Hand-over after the visit to the online toy brand

They want a battery-operated toy warrior robot for children from three up: it walks, turns its upper body all the way round, lights its eyes and plays sounds. They sell only through web shops, where parcels get thrown and a toy that dies in the first week comes back with one star. Plan on 100,000 a year. It is a cheap product, and cost decides most arguments.

What they need:
- 280 mm tall, as it will be listed. To fit their carton it must stand within 250 mm wide and 140 mm deep, facing forward with its arms down, at any point of its step.
- No more than 600 g with cells.
- Three AA cells, 4.5 V, about 1.6 W on average. The cells may only be reached with a tool, and putting them in backward must do no harm.
- Walks on tables and hard floors at 20 mm/s or more.
- A press on the top of the head starts it. At least two minutes of speech and music.
- The arms are posed by hand and stay put. Each hand takes the brand's accessories, which have a 9 mm square peg with 3 mm corners and weigh up to 30 g.
- Children will hold the legs while it runs and twist the body by hand. Neither may break it.
- EN 71-1 and ASTM F963. Head, arms and legs should stand a 70 N pull or push, and no joint may trap a finger.
- The packed toy survives a 1 m drop.

The maker is a general toy factory. It moulds, paints, prints and assembles in house, and buys in die casting, turned and stamped metal, springs, rubber, textiles, electronics and packaging from firms nearby.

The designer's answer:

**What the brief comes down to**

Two motions, a walk and an endless turn, have to come out of 1.6 W at toy prices, and the toy has to forgive children. The cases that size things are a leg held while the motor runs, 70 N at head, hand or foot, and an accessory on a level arm. I plan on a weight of about 5.3 N.

**Feet that stay on the floor**

A robot that lifts its feet must bring its centre of mass over one foot. With boots whose inner edges lie about 8 mm from the middle, the body would sway some 3° at every step, which needs a second motion in each leg. I let it shuffle instead: both feet stay down, roll forward and refuse to roll back.

Each boot has two 16 mm wheels with rubber tyres on its centre line. A pawl falls by its own weight on a 17-tooth ratchet beside each wheel.

A rigid leg won't do. Swung from a hip 126 mm up, an 18 mm stroke tilts it 4° each way, and over the 61.5 mm between the wheels one of them lifts by 4 mm. So each leg is a parallelogram: a thigh, and a hidden link 17 mm behind it, keep the shin upright and the sole level.

A crank pin with a throw of 2.25 mm works in a slot of the thigh, 10.4 mm from the hip. That swings the thigh 12.5° each way, and the foot travels 2 × 40.9 × sin 12.5° = 17.7 mm. The two cranks stand half a turn apart on a steel hexagon. It would also take them at every 60°, so the phase has to be checked at assembly.

**One motor, and no wire across the waist**

An endless turn would twist off any lead through the waist. Slip rings cost money and wear, so motor, cells and boards all go in the upper body, and only a steel spindle passes down.

A second motor for the turn would need its own driver and a reduction of about 470:1. I take the turn from the walking gear instead. A hollow nylon journal, keyed into the pelvis, ends in a fixed 30-tooth sun gear; a pinion driven from the spindle walks round it and carries the chest along. The chest turns once in four strides. The price is that it always turns when the robot walks, and never alone.

The motor is a 130-size can giving about 1 mN·m at 5,500 rpm. Three stages of module 0.5 and one of 0.6 give 94.5:1. Because the gearbox turns with the chest, the crank sees 118:1:

- Speed: 5,500 / 118 = 47 rpm. At 35.4 mm a turn that is 27 mm/s.
- Torque available at the crank: 1 × 118 × 0.6 = 71 mN·m.
- Torque needed: the body rises 1 mm in each quarter turn, about 5 mN·m at the steepest. The rolling foot, with a tenth of half the weight as drag, adds 0.26 N × 17.7 mm = 5 mN·m, and the friction of the waist 1 to 2.

That margin is what breaks toys. The motor draws 0.66 A stalled against 0.3 A at rated torque, so a held leg would see more than 150 mN·m. Two sprung dog clutches, one for the legs and one for the waist, let go near 80 to 90 mN·m. The last wheel, 18 mm across, then carries about 10 N at its teeth, hence its coarser module. The controller also stops the motor after half a second above 0.45 A. But a slipping clutch asks only about 0.3 × 87 / 71 = 0.37 A, so as set this answers a jammed gear, while a held leg keeps the dogs slipping. A lower limit wouldn't help, as each slip is only a short peak, several times a second; the dogs have to outlast it. Twisting the chest by hand slips the waist clutch.

The spur gears pair acetal with nylon, greased; the mitre pair that turns the drive to the crankshaft is acetal on acetal.

**Hips, shoulders and hands**

Two steel axles, 5 and 4 mm, pass right through the pelvis and are pressed into two plates inside it, so the legs don't hang on a thin shell alone.

Each arm ends in a flanged peg trapped between the chest halves. A rubber ring of 2 mm cord is squeezed into 1.6 mm of room and holds the pose; a ratchet would click and need more pieces. With the arm level, 30 g at 88 mm asks 26 mN·m and the arm itself about 14. I estimate that the ring holds 250.

With both arms level toward the heels, the centre of mass moves about 14 mm back. The rear wheels stand on average 23 mm behind the waist's axis, and a rib under each heel catches a backward tilt. The fist has a 9.2 mm bore for the accessory peg.

With 0.2 mm of play the peg would slide out once the bore points down. So two low ribs leave only 8.85 mm at the fist's seam, and open toward its mouths with the draft. A peg that ends at the seam is squeezed by 0.075 mm on average over 6 mm. I estimate the sleeve's stiffness at 23 N/mm for each millimetre of its length, which gives 0.075 × 6 × 23 = 10 N on each rib, and 2 × 0.3 × 10 = 6 N to pull the peg out. One that is 0.1 mm thinner still takes 0.7 N, and 30 g weigh 0.3 N.

**Cells, sound and leads**

Upright cells with their contacts need 57 mm of height, and the back of the chest has 55. Lying across, three cells take 57.4 by 44.4 mm. The door has a tab at one end and one captive screw at the other.

A single cell put in backward would leave the right polarity, and the other two would charge it until it leaks or bursts. So ribs stand on both sides of each plus contact. They reach 2 mm from the bay's end wall and the contact 1.3 mm, so a cell's flat end stops 0.7 mm short of it, or 0.4 mm if the plate leans in by its play. A plus pole stands at least 1 mm out of its cell, and still gets there with 0.3 mm to spare.

The sound board carries a 1.1 A resettable fuse, a MOSFET that blocks reversed cells, and a voice chip with 170 s of sound. Five thin leads pass through the hollow neck to the lamp board and its key switch. No two plugs on the sound board are alike. The crown button presses the key only through a spring, and lands on the helmet after 1.1 mm, so a fist can't crush the switch.

**Shells that open along a seam**

At 100,000 a year every plastic piece we make is injection moulded, the shells in ABS of their final colour, so nothing needs paint. Walls are mostly 1.3 mm. Each shell is split where its skin can draw from a two-plate mould, and most lean 1.5° at the seam. Snap-fitted shells would be quicker to close, but may spring open in a drop; I use tapping screws from behind or from the inner side of the leg. Shafts and axles are headed from wire, contacts stamped, springs coiled and tyres pressed in rubber.

Assembly runs upward. The gearbox is closed first, then the pelvis round its plates and the journal, then the legs are pushed on and screwed. Waist band, chest back with cells' contacts and board, arms and chest front follow, then the head and its button, which snaps in from above, and last the cells and their door. The shells come apart again with a screwdriver; the badge is glued, and hubs and pins are pressed in.

**Where it stands against the brief**

- Height 280 mm: met within 1 mm. The crown button's top stands at 280 at full stride and at 281 with the feet together.
- Width 250, depth 140: met facing forward, with 220 across the gauntlets and 121 at full stride.
- 600 g: met. My first budget was 470 g with cells; the pieces add up to about 535, which is the 5.3 N used above.
- 4.5 V: met. 1.6 W: to be tested. The motor at rated torque takes 1.35 W, so loud speech exceeds it for moments.
- 20 mm/s: met by calculation at 4.5 V; with tired cells it is to be tested. If every pawl drops a whole tooth late, 3 mm a step is lost and 23 mm/s remain.
- Start by the head, two minutes of sound: met. At the button's stop its spring gives 2.7 N and the key closes at 1.6 N; the chip holds 170 s against 120.
- Tool for the cells: met, by the screw in their door. Reversed cells: met by calculation, for a single one as for all three; with cells of several makes it is to be tested.
- Accessory peg: met by calculation; with the brand's own pegs, and once the ribs are worn, its hold is to be tested. Arms that stay put with 30 g: to be tested.
- Held legs, twisted body: to be tested; the clutches are there for it.
- 70 N: missed. I estimate 50 to 60 N at a foot, and 67 N at hand and head if the journal alone kept the waist upright. But the band lands on the pelvis after 1° to 3° of lean, and 70 N at a hand raised 138 mm above the waist then pulls on the journal, 24 mm from that edge, with 70 × 138 / 24 = 400 N. The journal's seats in pelvis and gear case have to be worked out for this, and hip axle, knee link and crank pin for the foot; the weakest of each must be made stronger.
- Fingers: missed. Behind the knee the thigh runs into the shin as an arc and leaves only a narrow gap, but the wedge above the knee pad opens and closes in front, by 2 × 15 × sin 12.5° = 6.5 mm, as the shin's edge stands 15 mm above the knee pin. That edge must come down to the pin's height, so that the thigh can run on behind it as an arc without pushing through the shin.
- EN 71-1, ASTM F963 and the 1 m drop: to be tested.
- Outlasting the first week: not shown. Gears, clutch dogs and motor have to be run through weeks of play, held legs included.
- Cost: not costed.

**Still to be done**

The model that follows has neither the new knee nor the stronger waist and leg yet, and all of this holds up release:

1. Redraw the knee; try a finger probe.
2. Strengthen waist and leg; pull head, hands and feet at 70 N.
3. Try reversed cells in the bay, and accessories in the fists.
4. Run the toy for wear, held legs included.

design.py (build123d, millimetres) builds the pieces and their assembly, and ends with product, the parts list, where each made piece names the folder of its shop programs. Its other words: bodies: what moves as one, the first standing still; joins: how the copies of a body hold; joints: a tree, each at 0 in the pose drawn; holds_by: the pair that keeps a setting, or hand, or load; stops: copies that meet at the end of a range; loops: pins that close a linkage; couples: gears, screws, belts and cables; followers: pushed along until they touch; rolls: how it runs on the floor; springs: their two ends; cables: drawn only; order: each copy with the way it comes from, and how far; show: about six seconds of the product at work; along: threaded on before the wire is fixed; yearly: how many are made in a year; spec: the ratings, loads, sizes and flows of such a product; drives: what moves each axis; tools: tool points with their payload. Part 1 of 4:

FILE: design.py
"""Kids' Buddy Robot Warrior: a walking toy with a turning upper body, lit eyes and sound.

Every shell is drawn as it lies in its mould: x across, y up the robot, z along the pull, the seam at z = 0.
It is its outside (skin, plates, grooves, screw wells) less its inside (the room, less bosses and ribs).
Arms and legs are drawn for the robot's left side, and mirrored for the right.
"""

import math
from bisect import bisect
from collections import namedtuple
from functools import cache
from itertools import accumulate

from build123d import *


# ---------------------------------------------------------------- mouldings
WALL = 1.3
RIB = 1.2
GAP = 0.2  # between mouldings that don't bear on each other
DRAFT = 1.0
PIN_DRAFT = 0.7  # in bores, on pegs and on seats
SHUT_DRAFT = 3.2  # on the edges of a window, where core and cavity shut on each other
CORNER_R = 0.8  # inside, where two walls meet
VESTIGE = 0.7  # room for what is left of a gate
LEAN = math.tan(math.radians(1.5))  # the draft of a skin at its seam
LEAD_IN, FUNNEL = 0.3, 0.5  # a funnel catches a pin that enters out of sight
LAND = 3.5  # of a long bore for a steel pin, only so much fits; the rest is drafted
SKIRT = 2.5  # a skin runs on so far past its seam
HIGH = 48  # clear above every skin
LOCATOR_D, LOCATOR_BOSS = 2, 4  # of the pegs that locate two halves

# A skin is lofted through rows (y, x0, x1, depth, fullness): 0.55 is an ellipse, 0.95 nearly square.
Form = namedtuple("Form", "rows slope at", defaults=(0, (0, 0, 0)))  # slope: of its top face; at: x, y, turn


def halves(rows, **placed):
    """The forms of two mating halves, from rows (y, x0, x1, depth, fullness, other depth, other fullness)."""
    return [Form(tuple((*r[:3], *r[k:k + 2]) for r in rows), **placed) for k in (3, 5)]


def centred(rows):
    """Rows with x0 and x1, from rows that give a half width in their place."""
    return [(y, -half, half, *rest) for y, half, *rest in rows]


def both(corners):
    """A symmetric outline from its right half, listed upward."""
    return [*corners, *[(-x, *rest) for x, *rest in corners[::-1] if x]]


def flipped(corners):
    return [(-x, *rest) for x, *rest in corners[::-1]]


def box(x0, x1, y0, y1, r=0):
    return [(x0, y0, r), (x1, y0, r), (x1, y1, r), (x0, y1, r)]


def polar(centre, radius, angle):
    return (centre[0] + radius * math.cos(math.radians(angle)), centre[1] + radius * math.sin(math.radians(angle)))


FRONT, BACK = OUTER, INNER = 0, 1
RIGHT, LEFT = SIDES = -1, 1

# ---------------------------------------------------------------- tapping screws
Thread = namedtuple("Thread", "d head head_h pilot clear boss")
SHELL_SCREW = Thread(2.6, 4.9, 2.16, 2.15, 2.9, 5.6)
SMALL_SCREW = Thread(2.2, 4.2, 1.83, 1.8, 2.4, 4.6)
SHORT, LONG, SMALL, TINY = 8, 12, 6.5, 5  # their lengths
WELL_D, TUBE_D, SPIGOT = 5.4, 8.4, 1  # a head lies in a well; the boss opposite enters its tube by SPIGOT
WELL_LIP = (8, -60, 5)  # under the chin, a well opens where its wall is still 0.8 thick: depth, direction, reach
WASHER_D, WASHER_BORE, WASHER_T = 7, 3.2, 0.5  # ISO 7089 M3

# ---------------------------------------------------------------- head
HEAD_Y, CHIN_Z = -5, 217.2
HELMET = halves(centred([
    (CHIN_Z, 21, 18.5, 0.62, 23, 0.62), (222, 28.3, 25, 0.66, 28.5, 0.62), (229, 34, 29, 0.68, 32.5, 0.62),
    (238, 36.7, 31, 0.68, 34.5, 0.62), (250, 36.2, 30.8, 0.66, 33.6, 0.62), (260, 33.6, 27.6, 0.64, 29, 0.62),
    (267, 29.8, 23.2, 0.62, 23.5, 0.6), (272, 24.3, 18.3, 0.58, 18.3, 0.58), (275.5, 17, 12.6, 0.56, 12.6, 0.56),
    (277.6, 8.5, 6.1, 0.55, 6.1, 0.55), (278.2, 2.5, 1.8, 0.55, 1.8, 0.55)]))
FACE, FACE_LEVEL = both([(0, 222.6, 60), (27.8, 228.3, 10), (23.8, 256.2, 4), (0, 261, 70)]), 21  # and the depth at which it has this size
BEZEL_W, BEZEL_H = 3.4, 0.9
CHIN = both([(19.5, 218.2), (18.5, 226)])
CREST = [both([(11.3, 261.5), (18, 277), (18, 283)]), both([(12.5, 264.5), (18, 277), (18, 283)])]
CREST_H, CREST_GROOVE = 1.3, (1.3, 0.4)  # the groove beside it: width, depth
CHANNEL_Z = (264, 267.3)  # where the crown button's channel ends, front and back
CHANNEL = [both([(8.2, CHANNEL_Z[FRONT]), (11.2, 283)]), both([(8.8, CHANNEL_Z[BACK]), (11.2, 283)])]
BUTTON_PLAN = both([(7.7, -30), (8.1, -23), (9.1, -14), (9.6, 0), (9.2, 12), (8.3, 21.5)])
CROWN_Z, CROWN_R, CROWN_ACROSS = 248.2, 30, 55  # the top of the helmet: centre, radius, radius across
BUTTON_TOP, BUTTON_UNDER, CHANNEL_DEPTH = 1.8, 0.15, 1.15
BUTTON_TRAVEL, KEY_TRAVEL = 1.1, 0.25  # the button lands on the helmet; only its spring presses the PTS645 tact switch
BUTTON_BARS = (-24.2, -21.8, -19.3)
BUTTON_RIDGES = [(0, -16.5, 2), (1.8, -16.2, 1.7), (3.6, -15.4, 0.8), (5.4, -13.6, -1)]  # x, from, to
STEM_D, STEM_BORE, STEM_FOOT, STEM_COLLAR_D, STEM_COLLAR_Z = 5.6, 3.15, 266.2, 8.2, 277.6  # the bore grips the spring's end coil
STEM_SHELF_Z, SHELF_T, SPRING_SEAT_Z, KEY_TOP = 267, 1.5, 272.4, 264.4
HOOK_X, HOOK_HALF, HOOK_FOOT = (8.5, 9.9, 10.7), 2.5, 265.3  # two legs of the button snap under that shelf: inside, outside, barb
EAR_AT, EAR_TILT, EAR_H = (33.8, 250), 9, 7.6
EAR_PROFILE = [(16, 0.1), (15.8, 1.9), (14.8, 2.8), (12.2, 3.6), (11.6, 3.2), (10.6, 3.4), (10.2, 4.7)]  # r, height
EAR_DIMPLES, EAR_SLOTS = (6, 5.4), (3, 13.5, 50)  # count, radius, degrees
EAR_NECK_R, EAR_FLANGE_R, EAR_KEY = 10.5, 12, 3
EYE_AT, EYE_R, EYE_BAND, EYE_LEG = (12.6, 239.1), 9.4, 3.4, 1.6
PUPIL = (8.6, 4.2, 238.3)  # width, height, z
VISOR_PROUD = 0.3
VISOR_BASE, DIFFUSER_Z, TAB_T = 11.5, 18, 1.6
DIFFUSER = both([(23.3, 234.5, 3), (22.6, 250, 3), (6, 254.5, 3)])
HELMET_SCREWS = [(s * x, z) for x, z in ((21.5, 265), (21.5, 222.6)) for s in SIDES]
VISOR_SCREWS = [(s * x, z) for x, z in ((13, 263), (14.5, 222.3)) for s in SIDES]
DIFFUSER_SCREW = (0, 251)
HELMET_GATE = (19.5, CHIN_Z)  # under the chin, clear of the neck
SPEAKER_D, SPEAKER_T, SPEAKER_Z, SPEAKER_SEAT = 28, 2.4, 243, 22
SPEAKER_SCREWS = [polar((0, SPEAKER_Z), SPEAKER_D / 2 + 2.6, a) for a in (35, 215)]  # their washers clamp its rim
BOARD_T, KEY_AXIS = 1.2, 4  # a right-angle tact switch has its plunger so far above the board
LAMP_BOARD, LAMP_BOARD_Z = both([(23.5, -13, 1.5), (23.5, 1.5, 2), (10, 13, 2)]), 249.5
LAMP_HOLES = [(s * 20.3, -4) for s in SIDES]
LAMP_SOCKETS = {5: (0, -7.5), 2: (-11.5, 2.5)}  # poles: place

# ---------------------------------------------------------------- chest
CHEST = halves(centred([
    (145, 30, 25.8, 0.66, 26.4, 0.66), (150, 31.4, 27, 0.66, 27, 0.66), (157, 34.8, 29.8, 0.68, 28.2, 0.7),
    (160, 37, 32, 0.69, 28.6, 0.73), (164, 39.8, 34.7, 0.7, 28.8, 0.77), (173, 45.2, 36.8, 0.71, 29, 0.82),
    (183, 49.3, 37.4, 0.72, 29, 0.84), (195, 50.6, 36.2, 0.72, 29, 0.84), (204, 50.3, 33.8, 0.72, 28.5, 0.84),
    (209.5, 48.8, 31, 0.72, 27.5, 0.84), (212, 45.5, 27.5, 0.72, 25.5, 0.84)]))
CHEST[FRONT] = CHEST[FRONT]._replace(slope=0.18)
CHEST_SIDE, CHEST_HEM_Z, HEM_DRAFT = 49, 157, (5, 1)
BIB = [(18.6, CHEST_HEM_Z), (0, 141.5, 21), (-18.6, CHEST_HEM_Z)]
BREASTPLATE = both([(26.5, 161, 8), (46.8, 183.5, 20), (46.3, 207.5, 4), (0, 203.5, 200)])
BREAST_H = 1.1
STERNUM = both([(9.8, 161.9, 4), (9, 178, 60), (10.6, 196, 6), (7.5, 200.4, 3)])
WING = [(13, 170, 5), (19.5, 164.5, 3.5), (42.8, 186.5, 20), (45, 202, 1.8), (29, 191, 40), (12.8, 185.5, 3.5)]
STUDS = [(0, 184.8, 11.2), (0, 170.3, 11.2), *[(s * x, z, d) for x, z, d in ((21.8, 179.3, 9.6), (31.9, 186.6, 7.8)) for s in SIDES]]
BLIND_STUD = (39.3, 192.9, 5.6)
STUD_H, STUD_PLATE_Z = 1.9, 23.2
STUD_SCREWS = [(s * x, z) for x, z in ((11, 181.5), (24, 190)) for s in SIDES]
COLLAR = halves(centred([(192, 29, 27, 0.6, 23, 0.6), (206, 29, 27, 0.6, 23, 0.6), (212.4, 28.2, 26.4, 0.6, 22.6, 0.6), (213.5, 26.6, 24.8, 0.6, 21.4, 0.6)]))
COLLAR[FRONT] = COLLAR[FRONT]._replace(slope=0.17)
NECK_RING = [form._replace(slope=collar.slope) for form, collar in zip(halves(centred([(202, 23.4, 22.2, 0.57, 20.4, 0.57), (213.4, 23.2, 22, 0.57, 20.2, 0.57), (214.2, 22.4, 21.2, 0.57, 19.6, 0.57)])), COLLAR)]
NECK = Form(tuple(centred([(203, 18, 18, 0.55), (210, 18, 18, 0.55), (CHIN_Z - 0.1, 17.8, 17.8, 0.55)])))
NECK_PORT = (0, 212.9, 1.8)
NECK_W, NECK_DEPTH, NECK_FLANGE = 22, 10, 3  # the square spigot that carries the head
SHOULDER_Z = 197
PEG_D, PEG_GROOVE_D, PEG_FLANGE_D, PEG_FLANGE_T, PEG_BORE = 14, 11.1, 18, 2.4, 7.6
SLEEVE_X, RING_X, RING_BORE, RING_CORD = 44.8, 46.9, 11, 2
CHEST_SCREWS = [(s * 36, 204) for s in SIDES]
FRAME_SCREWS = [(s * 36, 172) for s in SIDES]  # these also clamp band and gearbox
LUG_T, BAND_EAR_T = 2, 1.6
BAND_SEATS, BAND_SEAT_TIP, BAND_SEAT_H = (11.5, 20), 22, 6.5  # ribs by which the chest's front bears on the band's rim

# ---------------------------------------------------------------- cell bay, for three IEC LR6 (AA) cells
CELL_D, CELL_L, CELL_PITCH = 14.3, 50.3, 14.8
BAY_L, BAY_Z, BAY_FLOOR, BAY_WALL = 57.4, 186.6, 14.4, 1.6
BAY_H = 3 * CELL_PITCH
CELL_Y = BAY_FLOOR + CELL_D / 2 + 0.05
DOOR_Y, DOOR_T = BAY_FLOOR + CELL_PITCH, 1.6
PACK_Y = DOOR_Y + DOOR_T
PACK = both([(32, 161.4, 3), (32, 177, 2), (39.8, 180.8, 3), (39.8, 195.2, 3), (32, 199, 2), (32, 211.4, 3)])
DOOR_LEDGE, DOOR_SCREW, DOOR_SUNK = 1, (-34.3, 188), 2.2  # as seen from behind
DOOR_TAB = (3.9, 183.5, 192.5)  # length, from, to
RETAINER_D, RETAINER_T = 5, 0.4  # a nylon washer on the thread keeps the loosened screw in the door
PLATE_T, PLATE_W, PLATE_H, PIP_D, PIP_H, CONTACT_SLOT = 0.4, 12, 12.5, 2.2, 0.9, 0.7
CONTACT_TAB, TAB_BEND_R = (3, 6), 0.4  # each plate's tab passes through the bay's floor, and is bent over behind it
SOUND_BOARD, SOUND_BOARD_AT, SOUND_BOARD_SEAT = (38, 26), (10, 194.5), 6
SOUND_HOLES = [(-15.5, 9.5), (15.5, -9.5)]
SUPPLY_SOCKET, SWITCH_SOCKET, MOTOR_SOCKET, HEAD_SOCKET = (14.6, 2.5), (14.6, -3.3), (-14, -8.5), (9.5, 9.3)

# ---------------------------------------------------------------- waist and pelvis
WAIST_Z, BAND_TOP = 146.8, 160.5
BAND_ROWS = centred([(WAIST_Z + 0.5, 27.8, 23.9, 0.66, 24, 0.66), (152, 29.4, 25.1, 0.66, 24.9, 0.66),
                     (157, 31.9, 27.1, 0.68, 25.7, 0.69), (BAND_TOP, 33.9, 28.8, 0.69, 26, 0.72), (166, 37, 31.4, 0.69, 26.4, 0.72)])
BAND, BAND_ROOM = halves(BAND_ROWS[:-1]), halves(BAND_ROWS)
BAND_EAR = [(27, 159.2), (32.4, 159.2), (39.7, 170, 3), (39.7, 175.6, 3), (32.6, 175.6, 3), (27, 166)]
BAND_CREASE = [(19.5, 148), (22.6, 153.5), (26.3, 159)]
BAND_SCREWS, BAND_PEGS = ([(s * x, z) for s in SIDES] for x, z in ((30.2, 165), (29.8, 158.1)))  # the screws clamp the band on the gearbox
SWITCH_Z, SWITCH_SEAT, SWITCH_BODY, SWITCH_LUGS, SWITCH_HOLES, SWITCH_TRAVEL = 153.3, 21, (10.6, 5.6, 4.5), 3, 15, 3  # SS-12F15 slide switch
SWITCH_PAD, SWITCH_PAD_Y = box(-11.5, 11.5, 149.9, 156.5, 2.5), 27.2
PELVIS = halves(centred([
    (111.3, 13, 10, 0.66, 10, 0.66), (113, 21.3, 14.3, 0.68, 14.3, 0.68), (116.5, 27.3, 17.8, 0.74, 17.8, 0.74), (122, 29.8, 20.6, 0.8, 20.6, 0.8),
    (131, 30.6, 22.8, 0.8, 22.8, 0.8), (137, 31.3, 24.3, 0.78, 24.3, 0.78), (141, 32, 26.2, 0.73, 26.2, 0.73), (WAIST_Z, 28.3, 24.3, 0.66, 24.3, 0.66)]))
PELVIS_SIDE, BELT_Z = 24.5, 139.4
HIP_WALL = 2  # the pelvis's sides bear the axles
CODPIECE, CODPIECE_H = both([(9.5, 113.6, 4), (19.6, 141, 3)]), 1.5
CROTCH, CROTCH_H = both([(9, 108), (10.6, 116.5)]), 0.9  # the codpiece runs on under the pelvis
BADGE = both([(0, 119.6, 2), (7.8, 123.6, 3), (13.2, 137.8, 2.5), (0, 139, 50)])
BADGE_SEAT = Plane((0, 129, 21), x_dir=(1, 0, 0), z_dir=(0, -0.18, 1))
BADGE_PEGS, BADGE_PEG_D, BADGE_PEG_TIP = [(0, 135), (0, 124.5)], 2.5, 16
PELVIS_SCREWS = [(s * 13.5, 139) for s in SIDES]

# ---------------------------------------------------------------- arm
CAP = halves([(x, -z1, -z0, depth, 0.56, depth, 0.56) for x, z0, z1, depth in (
    (CHEST_SIDE + 0.3, 183.2, 211, 13.6), (52, 183, 215.5, 14.8), (56, 183.1, 220.6, 16.8), (62, 183, 224, 18.7), (69, 182.7, 225.3, 19.5),
    (78, 184.7, 223.2, 18), (85, 189.7, 218, 13.4), (89, 196, 211, 7.4), (90.4, 201.3, 205.6, 2.2))], at=(0, 0, -90))[0]
CAP_CUT = [(45, 174), (45, 150), (98, 150), (98, 208)]
CAP_PLATE = [(51.5, 188, 3), (61, 187.5, 3), (83.5, 201.5, 3), (82, 210.5, 5), (72, 212.5, 8), (64, 210.3, 8), (52, 210, 3)]
CAP_SLOT, CAP_RINGS = (70.5, 202.6, 9, 2.8, 24), [(61, 202.6, 4), (56, 197.5, 3.2), (63, 196, 3.2)]
CAP_LINES = [[(80.3, 212.6), (82, 215), (83, 217.5)], [(66.3, 213), (65.3, 217), (63.5, 220.5)]]
CAP_SCREW, CAP_PEGS = (67, 204), [(57, 209), (79, 209)]
UPPER_ARM = Form(tuple(centred([(s, r, r, 0.56) for s, r in ((-7, 7.5), (-1, 11), (6, 13.5), (12, 14.3), (18, 13.8), (24, 12.4), (27, 12.5), (32, 13.8), (38, 14))])), at=(81.6, 165.5, 25))
BICEPS = [(74.6, 167.8, 4), (85.6, 173.6, 3), (78.4, 193, 2), (65.6, 187, 2)]
BICEPS_LINE = [(68.2, 185.2), (76.2, 169.8)]
SHOULDER_BALL = Form(tuple(centred([(s, r, r, 0.56) for s, r in ((-13, 4.3), (-11, 8.2), (-7, 11.8), (0, 13.7), (5, 12.8))])), at=(73.2, 198.5, 0))
GAUNTLET = Form(((112.5, 84, 101, 10.5, 0.58), (118, 77, 103.8, 13.6, 0.58), (125, 71.5, 106, 16.5, 0.58), (133, 67.5, 107.4, 18.7, 0.58), (142, 66, 107.6, 19.6, 0.58),
                 (152, 68.3, 105.8, 19.2, 0.58), (160, 72.3, 103.2, 17.6, 0.58), (169, 76, 99.8, 14.8, 0.58), (176.5, 81, 97.3, 11, 0.58)))
ELBOW_CUT = [(52, 141.1), (96.5, 180.8), (96.5, 215), (52, 215)]
WRIST_CUT = [(60, 88), (106.5, 88), (97.2, 123.5, 7), (87, 128, 16), (72, 124.2), (60, 122.5)]
ARMOUR = [(60, 136.3), (74, 135), (94, 132, 5), (100.4, 125, 6), (102.5, 114.5), (114, 114.5), (114, 175.5), (91.7, 165.5), (77.5, 156), (60, 139)]
ARMOUR_H, SPINE_H, SPINE_HALF, SPINE_X = 0.9, 2.4, 6, 95
ARMOUR_PLATES = [[(90, 153.2, 1.5), (101.2, 154, 1.5), (97, 166.6, 1.5), (89.6, 162.6, 1.5)],
                 [(90.6, 141.6, 1.5), (102.6, 143.6, 1.5), (101.6, 153, 1.5), (90, 152, 1.5)],
                 [(91.4, 134, 1.5), (101.6, 127.5, 1.5), (102.8, 142.4, 1.5), (90.8, 140.4, 1.5)]]
ARMOUR_BOSS, ARMOUR_FRAME = [(71.6, 141.2, 1.5), (87, 140.8, 1.5), (85.2, 154.6, 1.5), (71, 145, 1.5)], 1.5
ARMOUR_RING, ARMOUR_SLOT = (81.2, 146, 4.6), (0.7, 55)  # a sham screw head; its slot: width, angle
ARMOUR_STRIP = [(72.5, 137, 1), (86.8, 135.4, 1), (86, 139.6, 1), (72.4, 140, 1)]
ELBOW_PLATE = [(78, 154.5), (92.4, 164.5), (90.5, 173.2, 1), (87.3, 171.2, 1), (78.7, 162.6, 1.5)]
SPINE_RIVETS, SPINE_NICKS = [(104.5, 159.2), (108.5, 138.4)], (151, 145.7)
CUFF_VENT = [(77, 128, 1), (86.5, 130, 1), (86.5, 132.4, 1), (76, 133.6, 1)]
GAUNTLET_SCREWS, GAUNTLET_PEGS = [(89, 158.5), (86, 135.5)], [(76, 145), (98, 146)]
UPPER_ARM_RIBS = [((68.6, 189), (77.9, 164)), ((76.8, 194.3), (85.2, 170.5))]  # they join the edges of the two tongues
UPPER_ARM_PEGS = [(74, 174.5), (82, 179.5)]  # on those ribs
ARM_RIB, ARM_CORNER_R = 0.9, 0.6  # small, as they lie behind the biceps
FIST = [(79, 93.8, 2.5), (97.3, 97.7, 2.5), (100.3, 113, 8), (98, 131), (73, 131), (75.5, 120.5), (70, 116, 3), (68, 108.5, 3), (71, 98, 2.5)]
FIST_STEPS = [(-SKIRT, 0.05), (5.7, -0.1), (6.5, -0.8), (10.6, -0.95), (12.8, -3)]  # depth, growth: the fingers step in
GRIP_AT, GRIP, PINCH = (84, 108.5), 9.2, 8.85  # takes the peg of a shield or blaster, which two ribs pinch
THUMB = [(69.5, 109.8, 2), (83, 114.4, 6), (90.2, 116, 3), (88, 123.2, 3.5), (80, 122.6, 6), (68.5, 118.2, 3), (66, 113.6, 2)]
THUMB_STEPS = [(-SKIRT, 0.1), (14, -0.2), (16, -1.2), (16.8, -2.6)]
KNUCKLES = [[(94.4, 100.8), (90.2, 104)], [(79.6, 97.4), (81, 102.6)], [(73.4, 101), (78.2, 104.6)]]
THUMB_ROOM, FIST_PEG = ((71.5, 114.4), (85.5, 119), 4), (93.2, 110)
TONGUE_W, TONGUE_T = 11, 2.2  # by which upper arm and fist are clamped
CAP_TONGUE, ELBOW_TONGUE, WRIST_TONGUE = (73.5, 190), (81, 167.5), (86, 125)  # their roots
ARM_SET, PAYLOAD = 4, 0.03

# ---------------------------------------------------------------- leg: a parallelogram of thigh and link keeps the sole level
HIP_Z, KNEE_Z, PIVOTS = 126, 86, 8.5  # the thigh's pivots lie PIVOTS in front of the middle, the link's as far behind
CRANK_Z, THROW = 120, 2.25
CRANK_ARM = math.hypot(PIVOTS, HIP_Z - CRANK_Z)
SLOT_ANGLE = math.degrees(math.atan2(CRANK_Z - HIP_Z, PIVOTS))
STRIDE = math.degrees(math.atan2(THROW, CRANK_ARM))
SWING = math.degrees(math.asin(THROW / CRANK_ARM))  # of a thigh, to each side
THIGH_L = (HIP_Z - KNEE_Z) / math.cos(math.radians(STRIDE))
THIGH_X, SHIN_X, THIGH_FACE = 36, 39.5, 11
# Behind the knee the thigh runs on into the shin as an arc about the knee pin, so that no gap opens for a finger
THIGH = halves([(87, -17.2, 19.7, 14.8, 0.66, 14.2, 0.66), (91, -17.3, 19.2, 14.9, 0.66, 14.3, 0.66), (95, -17.5, 18, 15, 0.66, 14.4, 0.66), (99, -17.7, 16.3, 15, 0.66, 14.4, 0.66),
                (103, -17.8, 14.5, 15, 0.66, 14.3, 0.66), (109.5, -17, 14.8, 14.6, 0.66, 11.9, 0.72),
                (115, -16.3, 15.2, 14.7, 0.66, 10.7, 0.85), (124, -15, 15.4, 15.4, 0.66, 10.7, 0.9), (130, -13.7, 14.3, 11.2, 0.63, 10.7, 0.9),
                (134, -10.5, 11.2, 6.6, 0.6, 10.2, 0.85), (136.3, -5.8, 6, 3.4, 0.58, 8.3, 0.8), (137, -2.2, 2.4, 1.4, 0.58, 5.5, 0.75)])
THIGH_CUT = [(-24, 80), (24, 80), (24, 88.8), (-7, 98.6, 14), (-24, 107.2)]
KNUCKLE = [(-12.8, 80.2, 4), (-3.8, 80.4, 4), (-0.4, 108), (-13, 108), (-20.2, 94.5, 12)]
KNUCKLE_HALF = 8.4
KNUCKLE_STEPS = [(-SKIRT / 2, 0), (4.4, -0.2), (6.8, -1), (KNUCKLE_HALF, -2.2)]
THIGH_SCREW, KNEE_PIN, KNEE_BOSS, KNEE_WEB = (-8.4, 93), (3, 30), 6, 10  # a web ties each boss of the shin down to its wall
RUN, PIN_PLAY, PIN_PRESS = 0.25, 0.1, 0.03  # play of a moulded guide, and of a steel pin in a moulded bore; a pin's grip in its seat
KNEE_PLAY, SOLE_PLAY = 0.15, 0.45  # of the pins in the shin's inner half; far from the knee, it takes up the unequal shrinkage of the halves
HIP_SEAT, HIP_WELL_D = 5, 7.6
Axle = namedtuple("Axle", "d middle")  # steel, right through the pelvis; the hip plates stop on its thicker middle
HIP_AXLE, LINK_AXLE, AXLE_GRIP, AXLE_SCREW = Axle(5, 5.7), Axle(4, 4.7), 2.8, (3, 8)
HIP_PLATE_X, HIP_PLATE_T, HIP_TONGUE, BEARING_D, BEARING_L, SHOULDER_D = 15, 2, (17, 121, 131), 9.4, 7, 8
LINK_X, LINK_W, LINK_T, LINK_EYE, LINK_EYE_D, LINK_SLEEVE_D = 34, 6, 3.4, 5, 7, 6
SHIN = halves([(38, -21.6, 27, 23.8, 0.72, 24.4, 0.72), (55, -21.6, 26, 22.8, 0.72, 24, 0.72), (66, -21.8, 25, 21.2, 0.74, 23.6, 0.74),
               (78, -22.2, 23.4, 19, 0.78, 22.6, 0.78), (93, -22.7, 22.4, 17.3, 0.8, 21.5, 0.82), (110, -22, 21.4, 14.6, 0.78, 19.2, 0.82)])
SHIN_TOP, SHIN_TOP_SLOPE = [(-40, 101.3), (9, 101.3, 12), (40, 91.5), (40, 130), (-40, 130)], 8
KNEE_MOUTH = ([(19.6, -1), (17.4, 6, 8), (9.5, 12.2, 12), (-9, 12.7, 14), (-17.8, 8, 8), (-20.6, 3.5), (-21, -1)],  # the thigh's way through the shin's top, from above: y, depth
              [(19.6, -1), (19, 8.5, 10), (13.5, 16.8, 8), (4, 19.2, 20), (-10, 18.6, 12), (-18.8, 13.4, 5), (-20.4, 10), (-21, -1)])
SHIN_PLATE = [(-5, 49.5), (11, 50), (14.6, 72), (15.4, 90), (13.6, 106), (-5, 106)]  # seen from the front: depth, z
KNEE_RIM = [(-7, 66.6, 2.5), (14, 67.6, 12), (14.6, 90, 80), (13.2, 104, 2.5), (-7, 104, 2.5)]
KNEE_PAD = [(-7, 70.2, 2.5), (11.4, 71, 10), (12.3, 88, 80), (11.4, 100, 3.5), (-7, 102, 2.5)]
KNEE_LIFTS = (0.7, 1.8, 2.6)
KNEE_DISC = ((7, KNEE_Z), 11.8, (20.6, 25.8))  # centre, radius, depth outside and inside
CUFF = halves([(9, -23, 32, 28.5, 0.68, 25, 0.68), (24, -25.3, 34, 31.5, 0.68, 26.3, 0.68), (36, -26.2, 33.5, 32.3, 0.68, 27, 0.68), (46, -25.6, 31.8, 31, 0.68, 26.8, 0.68),
               (53, -23.4, 29.3, 28.8, 0.68, 26.2, 0.68), (58, -18, 26, 26, 0.68, 25, 0.68), (62.5, -11, 19, 20, 0.68, 20.5, 0.68)])
CUFF_SLOT, CUFF_RING, CUFF_LINE = [(-20.5, 39.5), (-20.8, 45), (-19.3, 50.5)], (-9.5, 55, 4), [(0.6, 43), (8, 43.4), (15, 44.8)]
GUARD = Form(((31.5, -17, 23, 36.3, 0.7), (42, -16.5, 22.5, 35.7, 0.7), (52, -13, 19, 32.8, 0.7), (58, -8.5, 14.5, 29.4, 0.7), (61.5, -3.5, 9.5, 24.5, 0.7)))
ANKLE_DISC = ((3, 26), 13, (35.4, 31.2))
SOLE_Z, DECK_Z = 2.5, 14
SOLE = Form(((SOLE_Z, -60, 39, 29.4, 0.82), (5.5, -62, 41, 31, 0.82), (10.5, -61.8, 40.5, 30.8, 0.82), (DECK_Z, -60.4, 38.5, 29.8, 0.82)))
HEEL_RIB, HEEL_RIB_HALF = box(36.2, 37.8, 0.7, SOLE_Z + 0.8, 0.5), 12  # just clear of the floor, it stops a tilt backward
TOE_Y = -27
INSTEP = Form(((8, -46, 6, 28.2, 0.85), (22, -46, 6, 28, 0.85), (30, -46, 4, 25, 0.85), (35, -46, 0, 19.6, 0.85), (37.6, -46, -6, 12, 0.85)))
TOE_CAP = Form(tuple(centred([(-59, 10, 2.6, 0.7), (-57.5, 15, 6, 0.7), (-53.5, 21, 11.6, 0.72), (-46, 25.4, 17.6, 0.76), (-36, 27, 22.2, 0.8), (TOE_Y - GAP, 27, 24.4, 0.82)])))
TOE_LINE = [(-4.5, -45), (-4.5, -36), (-3, -32.3), (0, -31.2), (3, -32.3), (4.5, -36), (4.5, -45)]
TOE_HOOK, TOE_TAB = (7, 27.2), (2.4, 6)  # half width and z of the hook; thickness and width of the tab
TOE_SCREW = (-52.5, 8.3)
TOE_WINDOW = 21  # half the width by which the boot is open under and behind its toe cap
SHIN_SCREWS = [(14, 69), (22, 40)]
WHEEL_D, TYRE_W, RIM_D, HUB_W, WHEELS_Y = 16, 5, 12, 11, (-38.5, 23)
AXLE, AXLE_BOSS, WHEEL_PLAY, RIM_BEAD = (2, 20), 4.2, 0.2, (0.5, 1.2)  # the bead, by height and half width, keeps the tyre on
RATCHET_D, RATCHET_ROOT, RATCHET_TEETH, PAWL_AT, PAWL_BITE, PAWL_HUB = 9.6, 7.6, 17, (10.8, 1), 50, 4.2
PAWL_STOP, PAWL_STOP_TIP, PAWL_ROOM = 3.8, 3.3, 5.6  # a finger above the front pawl keeps it from tipping over, as the deck does at the heel: height over its pin, depth, room for its hub
PAWL_LIFTS = (25, 14)  # degrees to their stops, front and rear

# ---------------------------------------------------------------- gearbox
MODULE, PRESSURE_ANGLE, BACKLASH, SHIFT = 0.5, 20, 0.1, 0.3  # pinions are shifted out, wheels in
OUTPUT_MODULE = 0.6  # of the clutch wheels and the pinions that drive them
MOTOR_PINION, FIRST, SECOND, THIRD, CLUTCH_WHEEL = 8, (28, 10), (30, 10), (30, 10), 30  # teeth
SPINDLE_PINION, WAIST_PINION, SUN = 10, 18, 30
MITRE_MODULE, MITRE_TEETH, MITRE_D, MITRE_FRONT, MITRE_BACK = 0.8, 12, 10.4, 3, 6.2  # its faces, from the apex
SHAFT_D, SHAFT_END_D, SPINDLE_D, CRANKSHAFT_AF = 2.5, 2, 3.2, 3.5  # each hub is pressed up to a step of its shaft; the crankshaft is a hexagon
GEAR_PIN, GEAR_PLAY, JOURNAL_PLAY, END_PLAY = (2, 20), 0.1, 0.15, 0.4
LID_PLAY = 0.08  # of a gear pin in the lid
PRESS, HUB_LEAD = 0.08, 0.15  # of a shaft in a moulded hub; the lead-in of a hub that stops on a step


def apart(a, b, module=MODULE):
    return module * (a + b) / 2


SPINDLE_AT = (0, 0)
WAIST_SHAFT_AT = (apart(WAIST_PINION, SUN), 0)
THIRD_AT = (-apart(THIRD[1], CLUTCH_WHEEL, OUTPUT_MODULE), 0)  # the first gear runs on this pin too
SECOND_ANGLE, MOTOR_ANGLE = -72, 195
SECOND_AT = polar(THIRD_AT, apart(SECOND[1], THIRD[0]), SECOND_ANGLE)
MOTOR_AT = polar(THIRD_AT, apart(MOTOR_PINION, FIRST[0]), MOTOR_ANGLE)
CASE_WALL, CASE_FLOOR, CASE_TOP, POST_D = 1.5, 153, 176.4, 4.6
LID_Z = CASE_TOP + CASE_WALL
CASE_ROOM = [(*WAIST_SHAFT_AT, 10.2), (THIRD_AT[0], 1.5, 8.7), (*MOTOR_AT, 3.4), (*SECOND_AT, 8.7)]  # x, y, radius
LID_SCREWS = [(7.2, -16), (-20.2, -17.2), (23.2, 6.6)]
LUG = [(20, 161), (30, 161), (39.5, 170), (39.5, CASE_TOP), (20, CASE_TOP)]
SUN_Z, WAIST_WHEEL_Z, OUTPUT_Z, COLLAR_Z, PINION_Z = 153.2, 157.4, 162.4, 171.4, 171.3  # their undersides
THIRD_Z, SECOND_Z, FIRST_Z = (162.2, 166.1, 168.5), (165.9, 169.2, 171.3), (168.5, 172, 174.1)  # foot, shoulder, top
SUN_W, CLUTCH_W, PINION_W, FLANGE_T = 3.8, 2.7, 4, 1.2
HUB_D, JOURNAL_D, JOURNAL_FLATS, JOURNAL_NOSE, JOURNAL_SHELF_Z, DECK_T = 15, 12, 9.4, 9.6, 129, 3.2
DOGS, DOG_R, DOG_W, DOG_H, DOG_RAMP = 4, 3.6, 1.6, 0.6, 55
SMALL_HUB_D, COLLAR_D, COLLAR_H = 6, 4.8, 3
CRANK_HUB_D, CRANK_T, CRANK_PIN_D, CRANK_PIN_L, CRANK_GRIP, THRUST_D = 6.8, 2.2, 4.6, 4.4, 8, 8
CRANK_D = 2 * THROW + CRANK_PIN_D + GAP
WAIST_GATE_R, GATE_TRACK_W = 3, 1.8  # the waist pinion's gate runs over a groove in the case's floor
MOTOR, MOTOR_BOSS, MOTOR_SHAFT, MOTOR_TAG = (20.1, 15.1, 25), (6.15, 1.7), (2, 9.4), (5, 5.8)  # FA-130 can
MOTOR_RPM, MOTOR_NM, EFFICIENCY = 5500, 0.001, 0.6  # at 4.5 V
SHAFT_FLAT, CLIP_W, BARB = 0.6, 4.5, 0.6  # a clip is so wide at its barb

# ---------------------------------------------------------------- springs, plugs and switches
Coil = namedtuple("Coil", "wire outer active free fitted")
LEG_SPRING = Coil(0.6, 4.1, 4, 7.8, COLLAR_Z - OUTPUT_Z - CLUTCH_W)  # lets go at 0.087 N m, when legs and chest are both held
WAIST_SPRING = Coil(0.6, 4.1, 10, 13.8, COLLAR_Z - WAIST_WHEEL_Z - CLUTCH_W)  # lets go at 0.086 N m on the chest, which also bears the legs' torque
BUTTON_SPRING = Coil(0.4, 3.2, 5, 8.3, SPRING_SEAT_Z - KEY_TOP)  # 0.7 N at rest, 2.7 N at the button's stop; the key closes at 1.6 N
CELL_SPRING = Coil(0.45, 5, 3, 8.4, BAY_L - 2 * PLATE_T - PIP_H - CELL_L)
Series = namedtuple("Series", "name pitch wide high plugged")
PH, ZH, SOCKET_WALL = Series("PH", 2, 4.5, 6, 8), Series("ZH", 1.5, 3.5, 4.5, 5.6), 0.5  # JST
KEY_BODY, KEY_PLUNGER = (7.5, 3.4, 7.1), (3.5, 1.3)  # PTS645: width, depth, height; diameter, length
KNOB, FLANGE_SHEET = 3, 0.5


# ================================================================ lofted skins
def between(keys, rows, at):
    k = min(max(bisect(keys, at), 1), len(keys) - 1)
    t = (at - keys[k - 1]) / (keys[k] - keys[k - 1])
    return [a + (b - a) * t for a, b in zip(rows[k - 1], rows[k])]


def runs(rows):
    """The distance along a skin to each of its rows."""
    return [0, *accumulate(math.hypot(b[0] - a[0], max(abs(v - u) for u, v in zip(a[1:4], b[1:4]))) for a, b in zip(rows, rows[1:]))]


def faired(rows):
    """Close rows on curves that pass through the given ones and never overshoot them."""
    run = runs(rows)
    steps = [b - a for a, b in zip(run, run[1:])]
    rates = [[(v - u) / h for u, v in zip(a, b)] for a, b, h in zip(rows, rows[1:], steps)]
    slopes = [rates[0], *([2 * p * q / (p + q) if p * q > 0 else 0 for p, q in zip(a, b)] for a, b in zip(rates, rates[1:])), rates[-1]]
    fine = []
    for k, h in enumerate(steps):
        for t in (i / 12 for i in range(12)):
            weights = ((1 + 2 * t) * (1 - t) ** 2, t * (1 - t) ** 2 * h, t * t * (3 - 2 * t), t * t * (t - 1) * h)
            fine.append([sum(w * v for w, v in zip(weights, column)) for column in zip(rows[k], slopes[k], rows[k + 1], slopes[k + 1])])
    return [*fine, list(rows[-1])]


def inset_rows(rows, inset):
    """The rows of the surface that lies so far inside the given one (outside, if negative)."""
    heights, moved = [r[0] for r in rows], []
    low, high, pick = heights[0], heights[-1], min if inset > 0 else max
    for y, *_, full in rows:
        y += inset * (1 - 2 * (y - low) / (high - low))
        levels = [min(max(y + inset * math.sin(math.radians(a)), low), high) for a in range(-90, 91, 6)]
        near = [(between(heights, rows, v), math.copysign(math.sqrt(max(inset ** 2 - (v - y) ** 2, 0)), inset)) for v in levels]
        moved.append([y, -pick(-r[1] - c for r, c in near), pick(r[2] - c for r, c in near), pick(r[3] - c for r, c in near), full])
    return moved


def half_oval(y, x0, x1, depth, full, tilt):
    """One section of a skin; it leans in from the seam, and tilts along y."""
    foot = 0.3
    rise, reach, lead = 3 * full * (depth + foot), 1.5 * full * (x1 - x0), 20 * SKIRT
    points = [(x1 + LEAN * SKIRT, -SKIRT), (x1, -foot), ((x0 + x1) / 2, depth), (x0, -foot), (x0 - LEAN * SKIRT, -SKIRT)]
    ways = [(-lead * LEAN, lead), (-rise * LEAN, rise), (-reach, 0), (-rise * LEAN, -rise), (-lead * LEAN, -lead)]
    points = [Vector(x, y + tilt * z, z) for x, z in points]
    arch = Edge.make_spline(points, [Vector(x, tilt * z, z) for x, z in ways], parameters=[0, 0.04, 1.04, 2.04, 2.08], scale=False)
    return Wire([arch, Edge.make_line(points[-1], points[0])])


@cache
def skin(form, inset=0.0):
    """The half body of a form, or the one that lies so far inside it."""
    fine = inset_rows(faired(form.rows), inset) if inset else faired(form.rows)
    run, count = runs(fine), 22
    sections = []
    for i in range(count):
        row = between(run, fine, run[-1] * i / (count - 1))
        up = (row[0] - fine[0][0]) / (fine[-1][0] - fine[0][0])
        sections.append(half_oval(*row, math.tan(math.radians(PIN_DRAFT)) * (1 - 2 * up) - form.slope * up ** 3))
    return Solid.make_loft(sections).moved(Location((*form.at[:2], 0), form.at[2]))


# ================================================================ drafted features
def outline(corners, grow=0.0, z=0.0):
    """The wire round corners (x, y, radius), listed anticlockwise, grown all round."""
    points = [Vector(c[0], c[1], z) for c in corners]
    arcs = []
    for k, (corner, p) in enumerate(zip(corners, points)):
        into, out = (p - points[k - 1]).normalized(), (points[(k + 1) % len(points)] - p).normalized()
        turn = math.atan2(into.cross(out).Z, into.dot(out))
        outward = Vector(into.Y + out.Y, -into.X - out.X).normalized()
        p += outward * (grow / math.cos(turn / 2))
        radius = max(corner[2] + math.copysign(1, turn) * grow, 0.3) if len(corner) > 2 and corner[2] else 0
        back = radius * math.tan(abs(turn) / 2)
        arcs.append((p - into * back, p - outward * math.copysign(radius / math.cos(turn / 2) - radius, turn), p + out * back))
    edges = []
    for (start, middle, end), following in zip(arcs, [*arcs[1:], arcs[0]]):
        if (end - start).length:
            edges.append(Edge.make_three_point_arc(start, middle, end))
        edges.append(Edge.make_line(end, following[0]))
    return Wire(edges)


def stack(corners, steps):
    """An outline lofted through steps (z, growth)."""
    return Solid.make_loft([outline(corners, grow, z) for z, grow in steps], ruled=True)


def prism(corners, z0=-2 * SKIRT, z1=HIGH, draft=DRAFT, grow=0.0, level=0.0):
    """An outline drawn from z0 to z1. It has its size at z = level, and narrows upward (widens, with a negative draft)."""
    return stack(corners, [(z, grow - (z - level) * math.tan(math.radians(draft))) for z in (z0, z1)])


def cone(at, d, z0, z1, draft=PIN_DRAFT):
    """A round boss or bore that is d across at z0, and narrows toward z1 (widens, with a negative draft)."""
    plane = Plane((at[0], at[1], z0), x_dir=(0.6, 0.8, 0), z_dir=(0, 0, z1 - z0))
    if not draft:
        return Solid.make_cylinder(d / 2, abs(z1 - z0), plane)
    return Solid.make_cone(d / 2, d / 2 - abs(z1 - z0) * math.tan(math.radians(draft)), abs(z1 - z0), plane)


def turned(profile, plane=Plane.XY):
    """A profile (r, height) revolved about a plane's z."""
    return Solid.revolve(Face(Wire.make_polygon([(r, 0, z) for r, z in profile])), 360, Axis.Z).moved(Location(plane))


def bar(a, b, width):
    """The outline of a strip from a to b, with round ends."""
    way = (Vector(b) - Vector(a)).normalized() * (width / 2)
    side = Vector(-way.Y, way.X)
    return [(p.X, p.Y, 0.45 * width) for p in (Vector(a) - way - side, Vector(b) + way - side, Vector(b) + way + side, Vector(a) - way + side)]


def belt(circles):
    """The outline that wraps circles (x, y, radius), listed anticlockwise."""
    normals = []
    for (x0, y0, r0), (x1, y1, r1) in zip(circles, [*circles[1:], circles[0]]):
        angle = math.atan2(y1 - y0, x1 - x0) - math.acos((r0 - r1) / math.hypot(x1 - x0, y1 - y0))
        normals.append(Vector(math.cos(angle), math.sin(angle)))
    corners = []
    for (x, y, r), a, b in zip(circles, [normals[-1], *normals], normals):
        corner = Vector(x, y) + (a + b) * (r / (1 + a.dot(b)))
        corners.append((corner.X, corner.Y, r))
    return corners


def bore(d, z0, z1, at=(0, 0), lead=LEAD_IN):
    """A through hole with a lead-in at each end."""
    r = d / 2
    return turned([(0, z0 - lead), (r + 2 * lead, z0 - lead), (r, z0 + lead), (r, z1 - lead), (r + 2 * lead, z1 + lead), (0, z1 + lead)], Plane((*at, 0)))


def funnel(at, d, z, way=1, lead=LEAD_IN):
    """The lead-in at the mouth of a hole that runs from z upward (downward, if way is -1)."""
    return cone(at, d + 2 * lead + GAP, z - way * GAP / 2, z + way * (lead + GAP), 45)


def socket_for(at, d, mouth, end, lead=LEAD_IN, fit=LAND):
    """A blind hole for a steel pin: d across where it fits, at its end, and drafted from there to a funnel at its mouth."""
    way = math.copysign(1, end - mouth)
    land = end - way * fit
    return [cone(at, d, land, end, 0), cone(at, d, land, mouth - way, -0.6), funnel(at, d + 2 * abs(land - mouth) * math.tan(math.radians(0.6)), mouth, way, lead)]


def hexagon(across, z0, z1):
    """A hexagon bar, with a corner on +x."""
    return prism([polar((0, 0), across / math.sqrt(3), 60 * k) for k in range(6)], z0, z1, 0)


def cut(*tools):
    add(list(tools), mode=Mode.SUBTRACT)


def rod(origin, way, d, length):
    """A plain cylinder that lies level."""
    return Solid.make_cylinder(d / 2, length, Plane(origin, x_dir=(0, 0, -1), z_dir=(*way, 0)))

# ================================================================ surface details
AHEAD = Plane((0, 0, 0), x_dir=(0, 0, 1), z_dir=(-1, 0, 0))  # a leg's half, seen from the robot's front


def spot(body, x, y, view=Plane.XY):
    """Where a line of sight meets a body: the point, and the normal there."""
    return body.find_intersection_points(Axis(view.from_local_coords((x, y, 4 * HIGH)), -view.z_dir))[0]


def bevel(form, corners, lift, width, grow=0.0, view=Plane.XY):
    """A column on an outline, that narrows by width while it rises by lift above the skin (widens, with a negative width)."""
    body, rings = skin(form).faces().sort_by(SortBy.AREA)[-1], [[], [], [], []]
    for edge in outline(corners, grow).edges():
        count, columns = max(round(edge.length / 7), 3), []
        for t in (i / count for i in range(count + 1)):
            p, way = edge @ t, edge % t
            point, normal = spot(body, max(p.X, -1) if view is AHEAD else p.X, p.Y, view)
            on, normal = Vector(p.X, p.Y, view.to_local_coords(point).Z), view.to_local_coords(normal)
            inward = Vector(-way.Y * normal.Z, way.X * normal.Z, way.Y * normal.X - way.X * normal.Y).normalized() * width
            foot, top = (on + (normal * lift + inward) * share for share in (-0.3, 1.25))
            taper = Vector(-way.Y, way.X) * math.copysign(LEAN / 2, width)
            columns.append((Vector(foot.X, foot.Y, 1) - taper * (foot.Z - 1), foot, top, Vector(top.X, top.Y, HIGH) + taper * (HIGH - top.Z)))
        for edges, points in zip(rings, zip(*columns)):
            edges.append(Edge.make_spline([view.from_local_coords(point) for point in points], parameters=list(range(count + 1))))
    return Solid.make_loft([Wire(edges) for edges in rings], ruled=True)


def panel(form, corners, lift, width, grow=0.0, view=Plane.XY):
    """A raised panel with bevelled edges, that follows the skin."""
    return skin(form, -lift) & bevel(form, corners, lift, width, grow, view)


def groove(body, points, view=Plane.XY, depth=0.4, width=1.3):
    """A round groove along points on a body."""
    radius = (width ** 2 / 4 + depth ** 2) / (2 * depth)
    plan = Edge.make_spline([Vector(p) for p in points])
    count = max(round(plan.length / 2.5), 3)
    hits = [spot(body, p.X, p.Y, view) for p in (plan @ (i / count) for i in range(count + 1))]
    path = Edge.make_spline([p + n * (radius - depth) for p, n in hits])
    start = Plane(path @ 0, x_dir=hits[0][1] - (path % 0) * hits[0][1].dot(path % 0), z_dir=path % 0)
    return Solid.sweep(Face(Wire.make_circle(radius, start)), Wire([path]))


def seat(body, x, y, view=Plane.XY):
    """The tangent plane of a body."""
    point, normal = spot(body, x, y, view)
    return Plane(point, z_dir=normal)


def ring(body, x, y, d, depth=0.45):
    """A ring groove, like a rivet's head."""
    return turned([(d / 2, -depth), (d / 2 + 1.3, 1.3 - depth), (d / 2 - 1.3, 1.3 - depth)], seat(body, x, y))


def dimple(body, x, y, d, depth=0.35):
    return turned([(0, -depth), (d / 2 - depth, -depth), (d / 2 + 0.6, 0.6), (0, 0.6)], seat(body, x, y))


def dome(plane, radius, height, below):
    """A low dome on a plane, whose side runs on below it."""
    with BuildPart() as part:
        with BuildSketch(Plane.XZ):
            with BuildLine():
                ball = (radius ** 2 + height ** 2) / (2 * height)
                RadiusArc((radius, 0), (0, height), -ball)
                Polyline((0, height), (0, -below), (radius, -below), (radius, 0))
            make_face()
        revolve(axis=Axis.Z)
    return part.part.moved(Location(plane))


# ================================================================ screw bosses
def open_side(room, seam=0.0):
    """A room, with all that lies behind the seam."""
    middle = room.bounding_box().center()
    return room + Solid.make_box(220, 220, HIGH, Plane((middle.X - 110, middle.Y - 110, seam - HIGH)))


def rounded(room, chosen, radius=CORNER_R):
    """A room with the edges rounded whose bounds are chosen, so that the walls round it meet in a radius."""
    with BuildPart() as part:
        add(room)
        fillet([edge for edge in part.edges() if chosen(edge.bounding_box())], radius)
    return part.part


def rib(corners, tip=0.0):
    """A rib or shelf that stands from the wall down to its tip."""
    return prism(corners, tip, HIGH, -PIN_DRAFT, level=tip)


def notch(corners, depth):
    """A way through a wall or rib, open to the seam."""
    return prism(corners, -1, depth, PIN_DRAFT, level=depth)


def window(corners, depth, level=None):
    """A notch in an outer wall, where the cavity shuts on the core. It has its size at its floor, or at level."""
    return prism(corners, -1, depth, SHUT_DRAFT, level=depth if level is None else level)


def port(origin, way, d, length):
    """A round way out through a wall; the cavity shuts on its far end, which leans."""
    end = Plane(Vector(origin) + Vector(*way) * length, z_dir=(*way, math.tan(math.radians(SHUT_DRAFT))))
    return rod(origin, way, d, length + 1).split(end, Keep.BOTTOM)


def headroom(room, at, d=2):
    """How far a room reaches above a place."""
    return min(spot(room, *polar(at, d / 2, a))[0].Z for a in (0, 90, 180, 270))


def bosses(room, places, tip=-SPIGOT, thread=SHELL_SCREW, web=None):
    """Stands screw bosses in the room being built; their pilot holes are cored toward the wall. web: the way to a wall that they are tied to, mirrored where x is negative."""
    webs = [rib(bar(at, polar(at, 9, web if at[0] > 0 else 180 - web), RIB), max(tip, 0) + 1) for at in places if web is not None]
    cut(*[cone(at, thread.boss, tip, HIGH, -PIN_DRAFT) for at in places], *webs)
    add([cone(at, thread.pilot + 0.02, tip - 1, min(headroom(room, at) + 0.3, tip + 9 * thread.pilot), 0.6) for at in places])


def tubes(places, tip=None):
    """Stands the tubes of screw wells in the room being built: on a boss's spigot, or with their tips on what they clamp."""
    cut(*[cone(at, TUBE_D, tip or 0, HIGH, -PIN_DRAFT) for at in places])
    if tip is None:
        add([cone(at, SHELL_SCREW.boss + GAP, -1, SPIGOT, 0) + funnel(at, SHELL_SCREW.boss + GAP, 0) for at in places])


def locators(half, *places):
    """Stands pegs in a front half's room, and their sockets in a back half's."""
    posts = [cone(at, LOCATOR_BOSS, 0, HIGH, -0.6) for at in places]
    if half == FRONT:
        cut(*[post + cone(at, LOCATOR_D, 0, -2, 4) for post, at in zip(posts, places)])
    else:
        cut(*posts)
        add([cone(at, LOCATOR_D + 0.15, -1, 6) + funnel(at, LOCATOR_D + 0.15, 0) for at in places])


def well(at, floor=SPIGOT + WALL):
    """The well in which a screw's head lies, with its clearance hole."""
    return cone(at, WELL_D, floor, HIGH, -PIN_DRAFT) + cone(at, SHELL_SCREW.clear, -2 * SKIRT, floor + 1, 0)


@cache
def moulded(outside, inside, *half):
    with BuildPart() as part:
        add(outside(*half))
        cut(inside(*half))
    return part.part


def mirrored(shape):
    with BuildPart() as part:
        add(shape)
        mirror(about=Plane.YZ, mode=Mode.REPLACE)
    return part.part


# ================================================================ head
def ear_facets(inset=0.0):
    """What is cut from each side of the helmet, so that the ear lies flat."""
    low, high = polar(EAR_AT, -26, 90 + EAR_TILT), polar(EAR_AT, 26, 90 + EAR_TILT)
    facet = [low, (low[0] + 12, low[1]), (low[0] + 12, high[1]), high]
    return [prism(corners, draft=-PIN_DRAFT, grow=inset) for corners in (facet, flipped(facet))]


def helmet_outside(half):
    form = HELMET[half]
    with BuildPart() as part:
        add(skin(form))
        wide, deep = CREST_GROOVE
        beside = bar(*[(x + wide / 2, z) for x, z in CREST[half][:2]], wide)
        cut(*[prism(corners, draft=-DRAFT) - skin(form, deep) for corners in (beside, flipped(beside))])
        add(skin(form, -CREST_H) & prism(CREST[half]))
        if half == FRONT:
            add(skin(form, -0.5) & prism(CHIN))
            add(panel(form, FACE, BEZEL_H, 1, BEZEL_W))
            cut(prism(FACE, VISOR_BASE + 4, draft=-PIN_DRAFT, level=FACE_LEVEL))
        else:
            cut(*[well(at) for at in HELMET_SCREWS])
            (depth, way, reach), at = WELL_LIP, HELMET_SCREWS[-1]
            lip = bar(polar(at, 1, way), polar(at, reach, way), WELL_D - 1)
            cut(*[prism(corners, depth, HIGH, -PIN_DRAFT, level=depth) for corners in (lip, flipped(lip))])
            grille = [(0, SPEAKER_Z), *[polar((0, SPEAKER_Z), r, 360 * k / n) for r, n in ((4.5, 6), (9, 12)) for k in range(n)]]
            cut(*[cone(at, 1.7, SPEAKER_SEAT + 3, HIGH, -PIN_DRAFT) for at in grille])
        cut(prism(CHANNEL[half], draft=-PIN_DRAFT) - skin(form, CHANNEL_DEPTH))
        cut(*ear_facets())
    return part.part


def helmet_inside(half):
    room = skin(HELMET[half], WALL).cut(*ear_facets(WALL))
    with BuildPart() as part:
        add(open_side(room))
        for s in SIDES:  # the ears' holes, with their keyways
            inner, key = polar(EAR_AT, -4, EAR_TILT), polar(EAR_AT, EAR_NECK_R, 90 + EAR_TILT)
            add(port((s * inner[0], inner[1], 0), polar((0, 0), 1, 90 - s * (90 - EAR_TILT)), 2 * EAR_NECK_R + GAP, 5))
            keyway = bar(polar(key, -1.5, EAR_TILT), polar(key, -0.5, EAR_TILT), 2 * (EAR_FLANGE_R - EAR_NECK_R) + 0.6)
            add(notch([(x, z) for x, z, _ in (keyway if s > 0 else flipped(keyway))], EAR_KEY / 2 + 0.1))
        reach = NECK_DEPTH + GAP + (HEAD_Y if half == FRONT else -HEAD_Y)
        add(window(box(-NECK_W / 2 - 0.1, NECK_W / 2 + 0.1, CHIN_Z - 1, CHIN_Z + 4), reach))
        cut(prism(CHANNEL[half], 0, draft=-PIN_DRAFT, grow=RIB) - skin(HELMET[half], CHANNEL_DEPTH + RIB))
        inner, outer, tip = HOOK_X
        shelf = box(-tip - RIB, tip + RIB, STEM_SHELF_Z + 0.04, STEM_SHELF_Z + SHELF_T)  # guides the button's stem, and takes its hooks
        landing = box(-7, 7, STEM_COLLAR_Z - BUTTON_TRAVEL - SHELF_T - GAP, STEM_COLLAR_Z)  # for the button's collar
        cut(rib(shelf), rib(landing))
        near, far = inner - (tip - outer) - GAP, tip + GAP
        ways = [box(near, outer + GAP, STEM_SHELF_Z - 1, STEM_SHELF_Z + SHELF_T + 1),
                [(near, SPRING_SEAT_Z), (far + 0.6, SPRING_SEAT_Z), (far + 0.6, STEM_COLLAR_Z - 1.8), (far, STEM_COLLAR_Z - 1.8), (far, STEM_COLLAR_Z + 1.5), (near, STEM_COLLAR_Z + 1.5)]]
        stem = rod((0, STEM_SHELF_Z - 1, 0), (0, 1), STEM_D + 2 * RUN, STEM_COLLAR_Z - STEM_SHELF_Z + 1) + rod((0, STEM_COLLAR_Z - BUTTON_TRAVEL, 0), (0, 1), STEM_COLLAR_D + 0.8, 3)
        add([stem, *[notch(corners, HOOK_HALF + 0.3) for way in ways for corners in (way, flipped(way))]])
        if half == FRONT:
            bosses(room, HELMET_SCREWS)
            bosses(room, VISOR_SCREWS, VISOR_BASE + TAB_T, SMALL_SCREW)
        else:
            tubes(HELMET_SCREWS)
            rim = SPEAKER_SEAT - SPEAKER_T
            cut(cone((0, SPEAKER_Z), SPEAKER_D + 2.8, rim, HIGH, -PIN_DRAFT) - cone((0, SPEAKER_Z), SPEAKER_D - 1.8, 0, HIGH + 1, DRAFT))
            bosses(room, SPEAKER_SCREWS, rim)
            add(cone((0, SPEAKER_Z), SPEAKER_D + 0.3, rim - 1, SPEAKER_SEAT))
            bosses(room, [(x, LAMP_BOARD_Z + z) for x, z in LAMP_HOLES], KEY_AXIS + BOARD_T, SMALL_SCREW)
    return part.part


def make_helmet_front():
    return moulded(helmet_outside, helmet_inside, FRONT)


def make_helmet_back():
    return moulded(helmet_outside, helmet_inside, BACK)


def eyes():
    """The outlines of the two arches and pupils."""
    (x, z), (wide, high, level), inner = EYE_AT, PUPIL, EYE_R - EYE_BAND
    foot = z - EYE_LEG
    arch = [(x + inner, foot), (x + EYE_R, foot), (x + EYE_R, z + EYE_R, EYE_R - 0.3), (x - EYE_R, z + EYE_R, EYE_R - 0.3),
            (x - EYE_R, foot), (x - inner, foot), (x - inner, z + inner, inner - 0.3), (x + inner, z + inner, inner - 0.3)]
    pupil = box(x - wide / 2, x + wide / 2, level - high / 2, level + high / 2, 1.8)
    return [arch, pupil, flipped(arch), flipped(pupil)]


def visor_outside():
    with BuildPart() as part:
        add(skin(HELMET[FRONT], -VISOR_PROUD) & prism(FACE, VISOR_BASE - SKIRT, draft=PIN_DRAFT, grow=-0.15, level=FACE_LEVEL))
        for x, z in VISOR_SCREWS:  # lugs
            add(prism(bar((x, z), (x, z + math.copysign(4, EYE_AT[1] - z)), 4.8), VISOR_BASE - 1, VISOR_BASE + TAB_T, level=VISOR_BASE))
        cut(*[cone(at, SMALL_SCREW.clear, VISOR_BASE - 2, VISOR_BASE + 3, 0) for at in VISOR_SCREWS])
        cut(*[prism(corners, DIFFUSER_Z + 2, draft=-0.6, grow=0.05, level=27) for corners in eyes()])
    return part.part


def visor_inside():
    room = skin(HELMET[FRONT], WALL - VISOR_PROUD) & prism(FACE, 0, draft=PIN_DRAFT, grow=-1.6, level=FACE_LEVEL)
    with BuildPart() as part:
        add(open_side(rounded(room, lambda edge: edge.min.Z > VISOR_BASE), VISOR_BASE))
        bosses(room, [DIFFUSER_SCREW], DIFFUSER_Z, SMALL_SCREW)
    return part.part


def make_visor():
    return moulded(visor_outside, visor_inside)


def make_eye_diffuser():
    """A plate that spreads the LEDs' light into four light guides, which end flush with the visor."""
    with BuildPart() as part:
        add([prism(corners, DIFFUSER_Z - 1, draft=0.6, grow=-0.1, level=27) for corners in eyes()])
        add(skin(HELMET[FRONT], -VISOR_PROUD), mode=Mode.INTERSECT)
        add(prism(DIFFUSER, DIFFUSER_Z - TAB_T, DIFFUSER_Z, level=DIFFUSER_Z))
        cut(cone(DIFFUSER_SCREW, SMALL_SCREW.clear, 0, HIGH, 0))
    return part.part


def crown(lift):
    """The top of the helmet, raised by lift, in the button's own frame: z is up, and the seam is at y = 0."""
    radius, half = CROWN_R + lift, 13
    with BuildPart() as part:
        with BuildSketch(Plane((0, 0, CROWN_Z), x_dir=(1, 0, 0), z_dir=(0, 1, 0))):
            with BuildLine():
                edge = radius - half ** 2 / (2 * CROWN_ACROSS)
                ThreePointArc((-half, edge), (0, radius), (half, edge))
                Polyline((half, edge), (half, 0), (-half, 0), (-half, edge))
            make_face()
        revolve(axis=Axis((0, 0, CROWN_Z), (1, 0, 0)))
    return part.part
